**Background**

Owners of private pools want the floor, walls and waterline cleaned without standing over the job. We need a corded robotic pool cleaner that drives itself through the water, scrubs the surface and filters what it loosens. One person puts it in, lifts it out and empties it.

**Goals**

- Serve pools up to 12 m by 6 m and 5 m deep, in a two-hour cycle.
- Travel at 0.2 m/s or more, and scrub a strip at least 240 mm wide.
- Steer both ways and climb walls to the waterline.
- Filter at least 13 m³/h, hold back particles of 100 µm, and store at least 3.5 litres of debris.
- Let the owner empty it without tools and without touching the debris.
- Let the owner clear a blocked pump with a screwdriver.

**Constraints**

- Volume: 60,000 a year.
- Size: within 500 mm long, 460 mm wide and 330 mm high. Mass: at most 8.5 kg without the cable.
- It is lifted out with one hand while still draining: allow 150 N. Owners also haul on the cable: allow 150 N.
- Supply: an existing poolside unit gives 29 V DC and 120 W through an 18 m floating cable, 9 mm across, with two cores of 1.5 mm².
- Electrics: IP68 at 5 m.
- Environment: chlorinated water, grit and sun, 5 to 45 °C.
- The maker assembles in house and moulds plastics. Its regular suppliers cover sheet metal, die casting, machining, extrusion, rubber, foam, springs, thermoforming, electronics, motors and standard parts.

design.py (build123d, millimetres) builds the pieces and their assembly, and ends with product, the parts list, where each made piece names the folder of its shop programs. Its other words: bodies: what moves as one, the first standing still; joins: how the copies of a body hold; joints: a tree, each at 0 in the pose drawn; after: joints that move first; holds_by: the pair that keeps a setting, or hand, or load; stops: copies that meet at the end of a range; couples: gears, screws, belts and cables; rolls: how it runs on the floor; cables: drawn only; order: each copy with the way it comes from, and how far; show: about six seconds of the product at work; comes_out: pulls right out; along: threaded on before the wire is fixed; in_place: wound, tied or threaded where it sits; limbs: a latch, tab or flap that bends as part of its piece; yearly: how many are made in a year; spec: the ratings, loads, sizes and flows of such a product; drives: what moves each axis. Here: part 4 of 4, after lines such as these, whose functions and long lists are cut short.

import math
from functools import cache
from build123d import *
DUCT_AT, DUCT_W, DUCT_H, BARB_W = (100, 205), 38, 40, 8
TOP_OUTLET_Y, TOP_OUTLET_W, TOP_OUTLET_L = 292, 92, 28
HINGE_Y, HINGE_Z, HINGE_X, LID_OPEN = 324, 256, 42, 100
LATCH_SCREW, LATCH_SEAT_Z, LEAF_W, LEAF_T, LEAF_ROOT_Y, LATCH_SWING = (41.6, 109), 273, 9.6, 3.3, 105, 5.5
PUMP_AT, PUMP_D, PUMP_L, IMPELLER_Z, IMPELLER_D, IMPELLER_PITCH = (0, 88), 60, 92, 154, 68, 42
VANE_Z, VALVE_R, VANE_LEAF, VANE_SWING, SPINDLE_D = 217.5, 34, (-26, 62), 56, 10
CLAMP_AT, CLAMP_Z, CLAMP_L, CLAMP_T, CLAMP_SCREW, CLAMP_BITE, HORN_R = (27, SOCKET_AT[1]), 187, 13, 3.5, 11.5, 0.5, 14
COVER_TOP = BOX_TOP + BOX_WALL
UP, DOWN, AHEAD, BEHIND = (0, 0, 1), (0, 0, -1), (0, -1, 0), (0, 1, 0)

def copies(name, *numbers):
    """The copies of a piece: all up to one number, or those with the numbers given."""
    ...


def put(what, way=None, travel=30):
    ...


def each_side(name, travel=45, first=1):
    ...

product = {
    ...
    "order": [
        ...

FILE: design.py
        put("@basket", UP, 260),
        {"group": "lid", "steps": [
            put("Lid-1"), put(["Latch-1"], DOWN, 50), put("Top outlet-1", DOWN, 50), put(copies("Lid screw", 5, 6, 7, 8), DOWN, 50),
            {"group": "liner", "steps": [put("Lid liner-1"), put(copies("Float", 2), UP)]}, put("@liner", DOWN, 40), put(copies("Lid screw", 4), DOWN)]},
        put("@lid", UP, 80), *each_side("Lid pin", 30),
    ],
    "show": [
        {"move": {"drive": 720, "pump": 2160, "steering": VANE_SWING}, "seconds": 1.6, "steady": True},
        {"move": {"drive": 0, "pump": 4320, "steering": -VANE_SWING}, "seconds": 1.6, "steady": True},
        {"move": {"latch": LATCH_SWING, "steering": 0}, "seconds": 0.3}, {"move": {"lid": LID_OPEN}, "seconds": 1},
        {"move": {"basket handle": 90}, "seconds": 0.5}, {"move": {"basket": 200}, "seconds": 1},
    ],
    "spec": {"grams": 7500, "size": [410, 443, 298], "volts": 29, "watts": 120, "ip": 68, "depth_m": 5, "use": "outdoor, wet", "celsius": [5, 45],
             "loads": [{"on": "Surround-1", "newtons": 150, "way": list(UP), "at": [0, 5, 292]}, {"on": "Cable clamp-1", "newtons": 150, "way": list(UP), "at": [CLAMP_AT[0] + CLAMP_L / 2, CLAMP_AT[1], CLAMP_Z + 4]}],
             "flows": [{"of": "water", "bar": 0.08, "in": [20, PUMP_AT[1], COVER_TOP + 10], "out": out, "open": {"steering": angle}, "bore": 6}
                       for out, angle in (([5, TOP_OUTLET_Y, 268], 0), ([160, *DUCT_AT], -VANE_SWING), ([-160, *DUCT_AT], VANE_SWING))]},
}
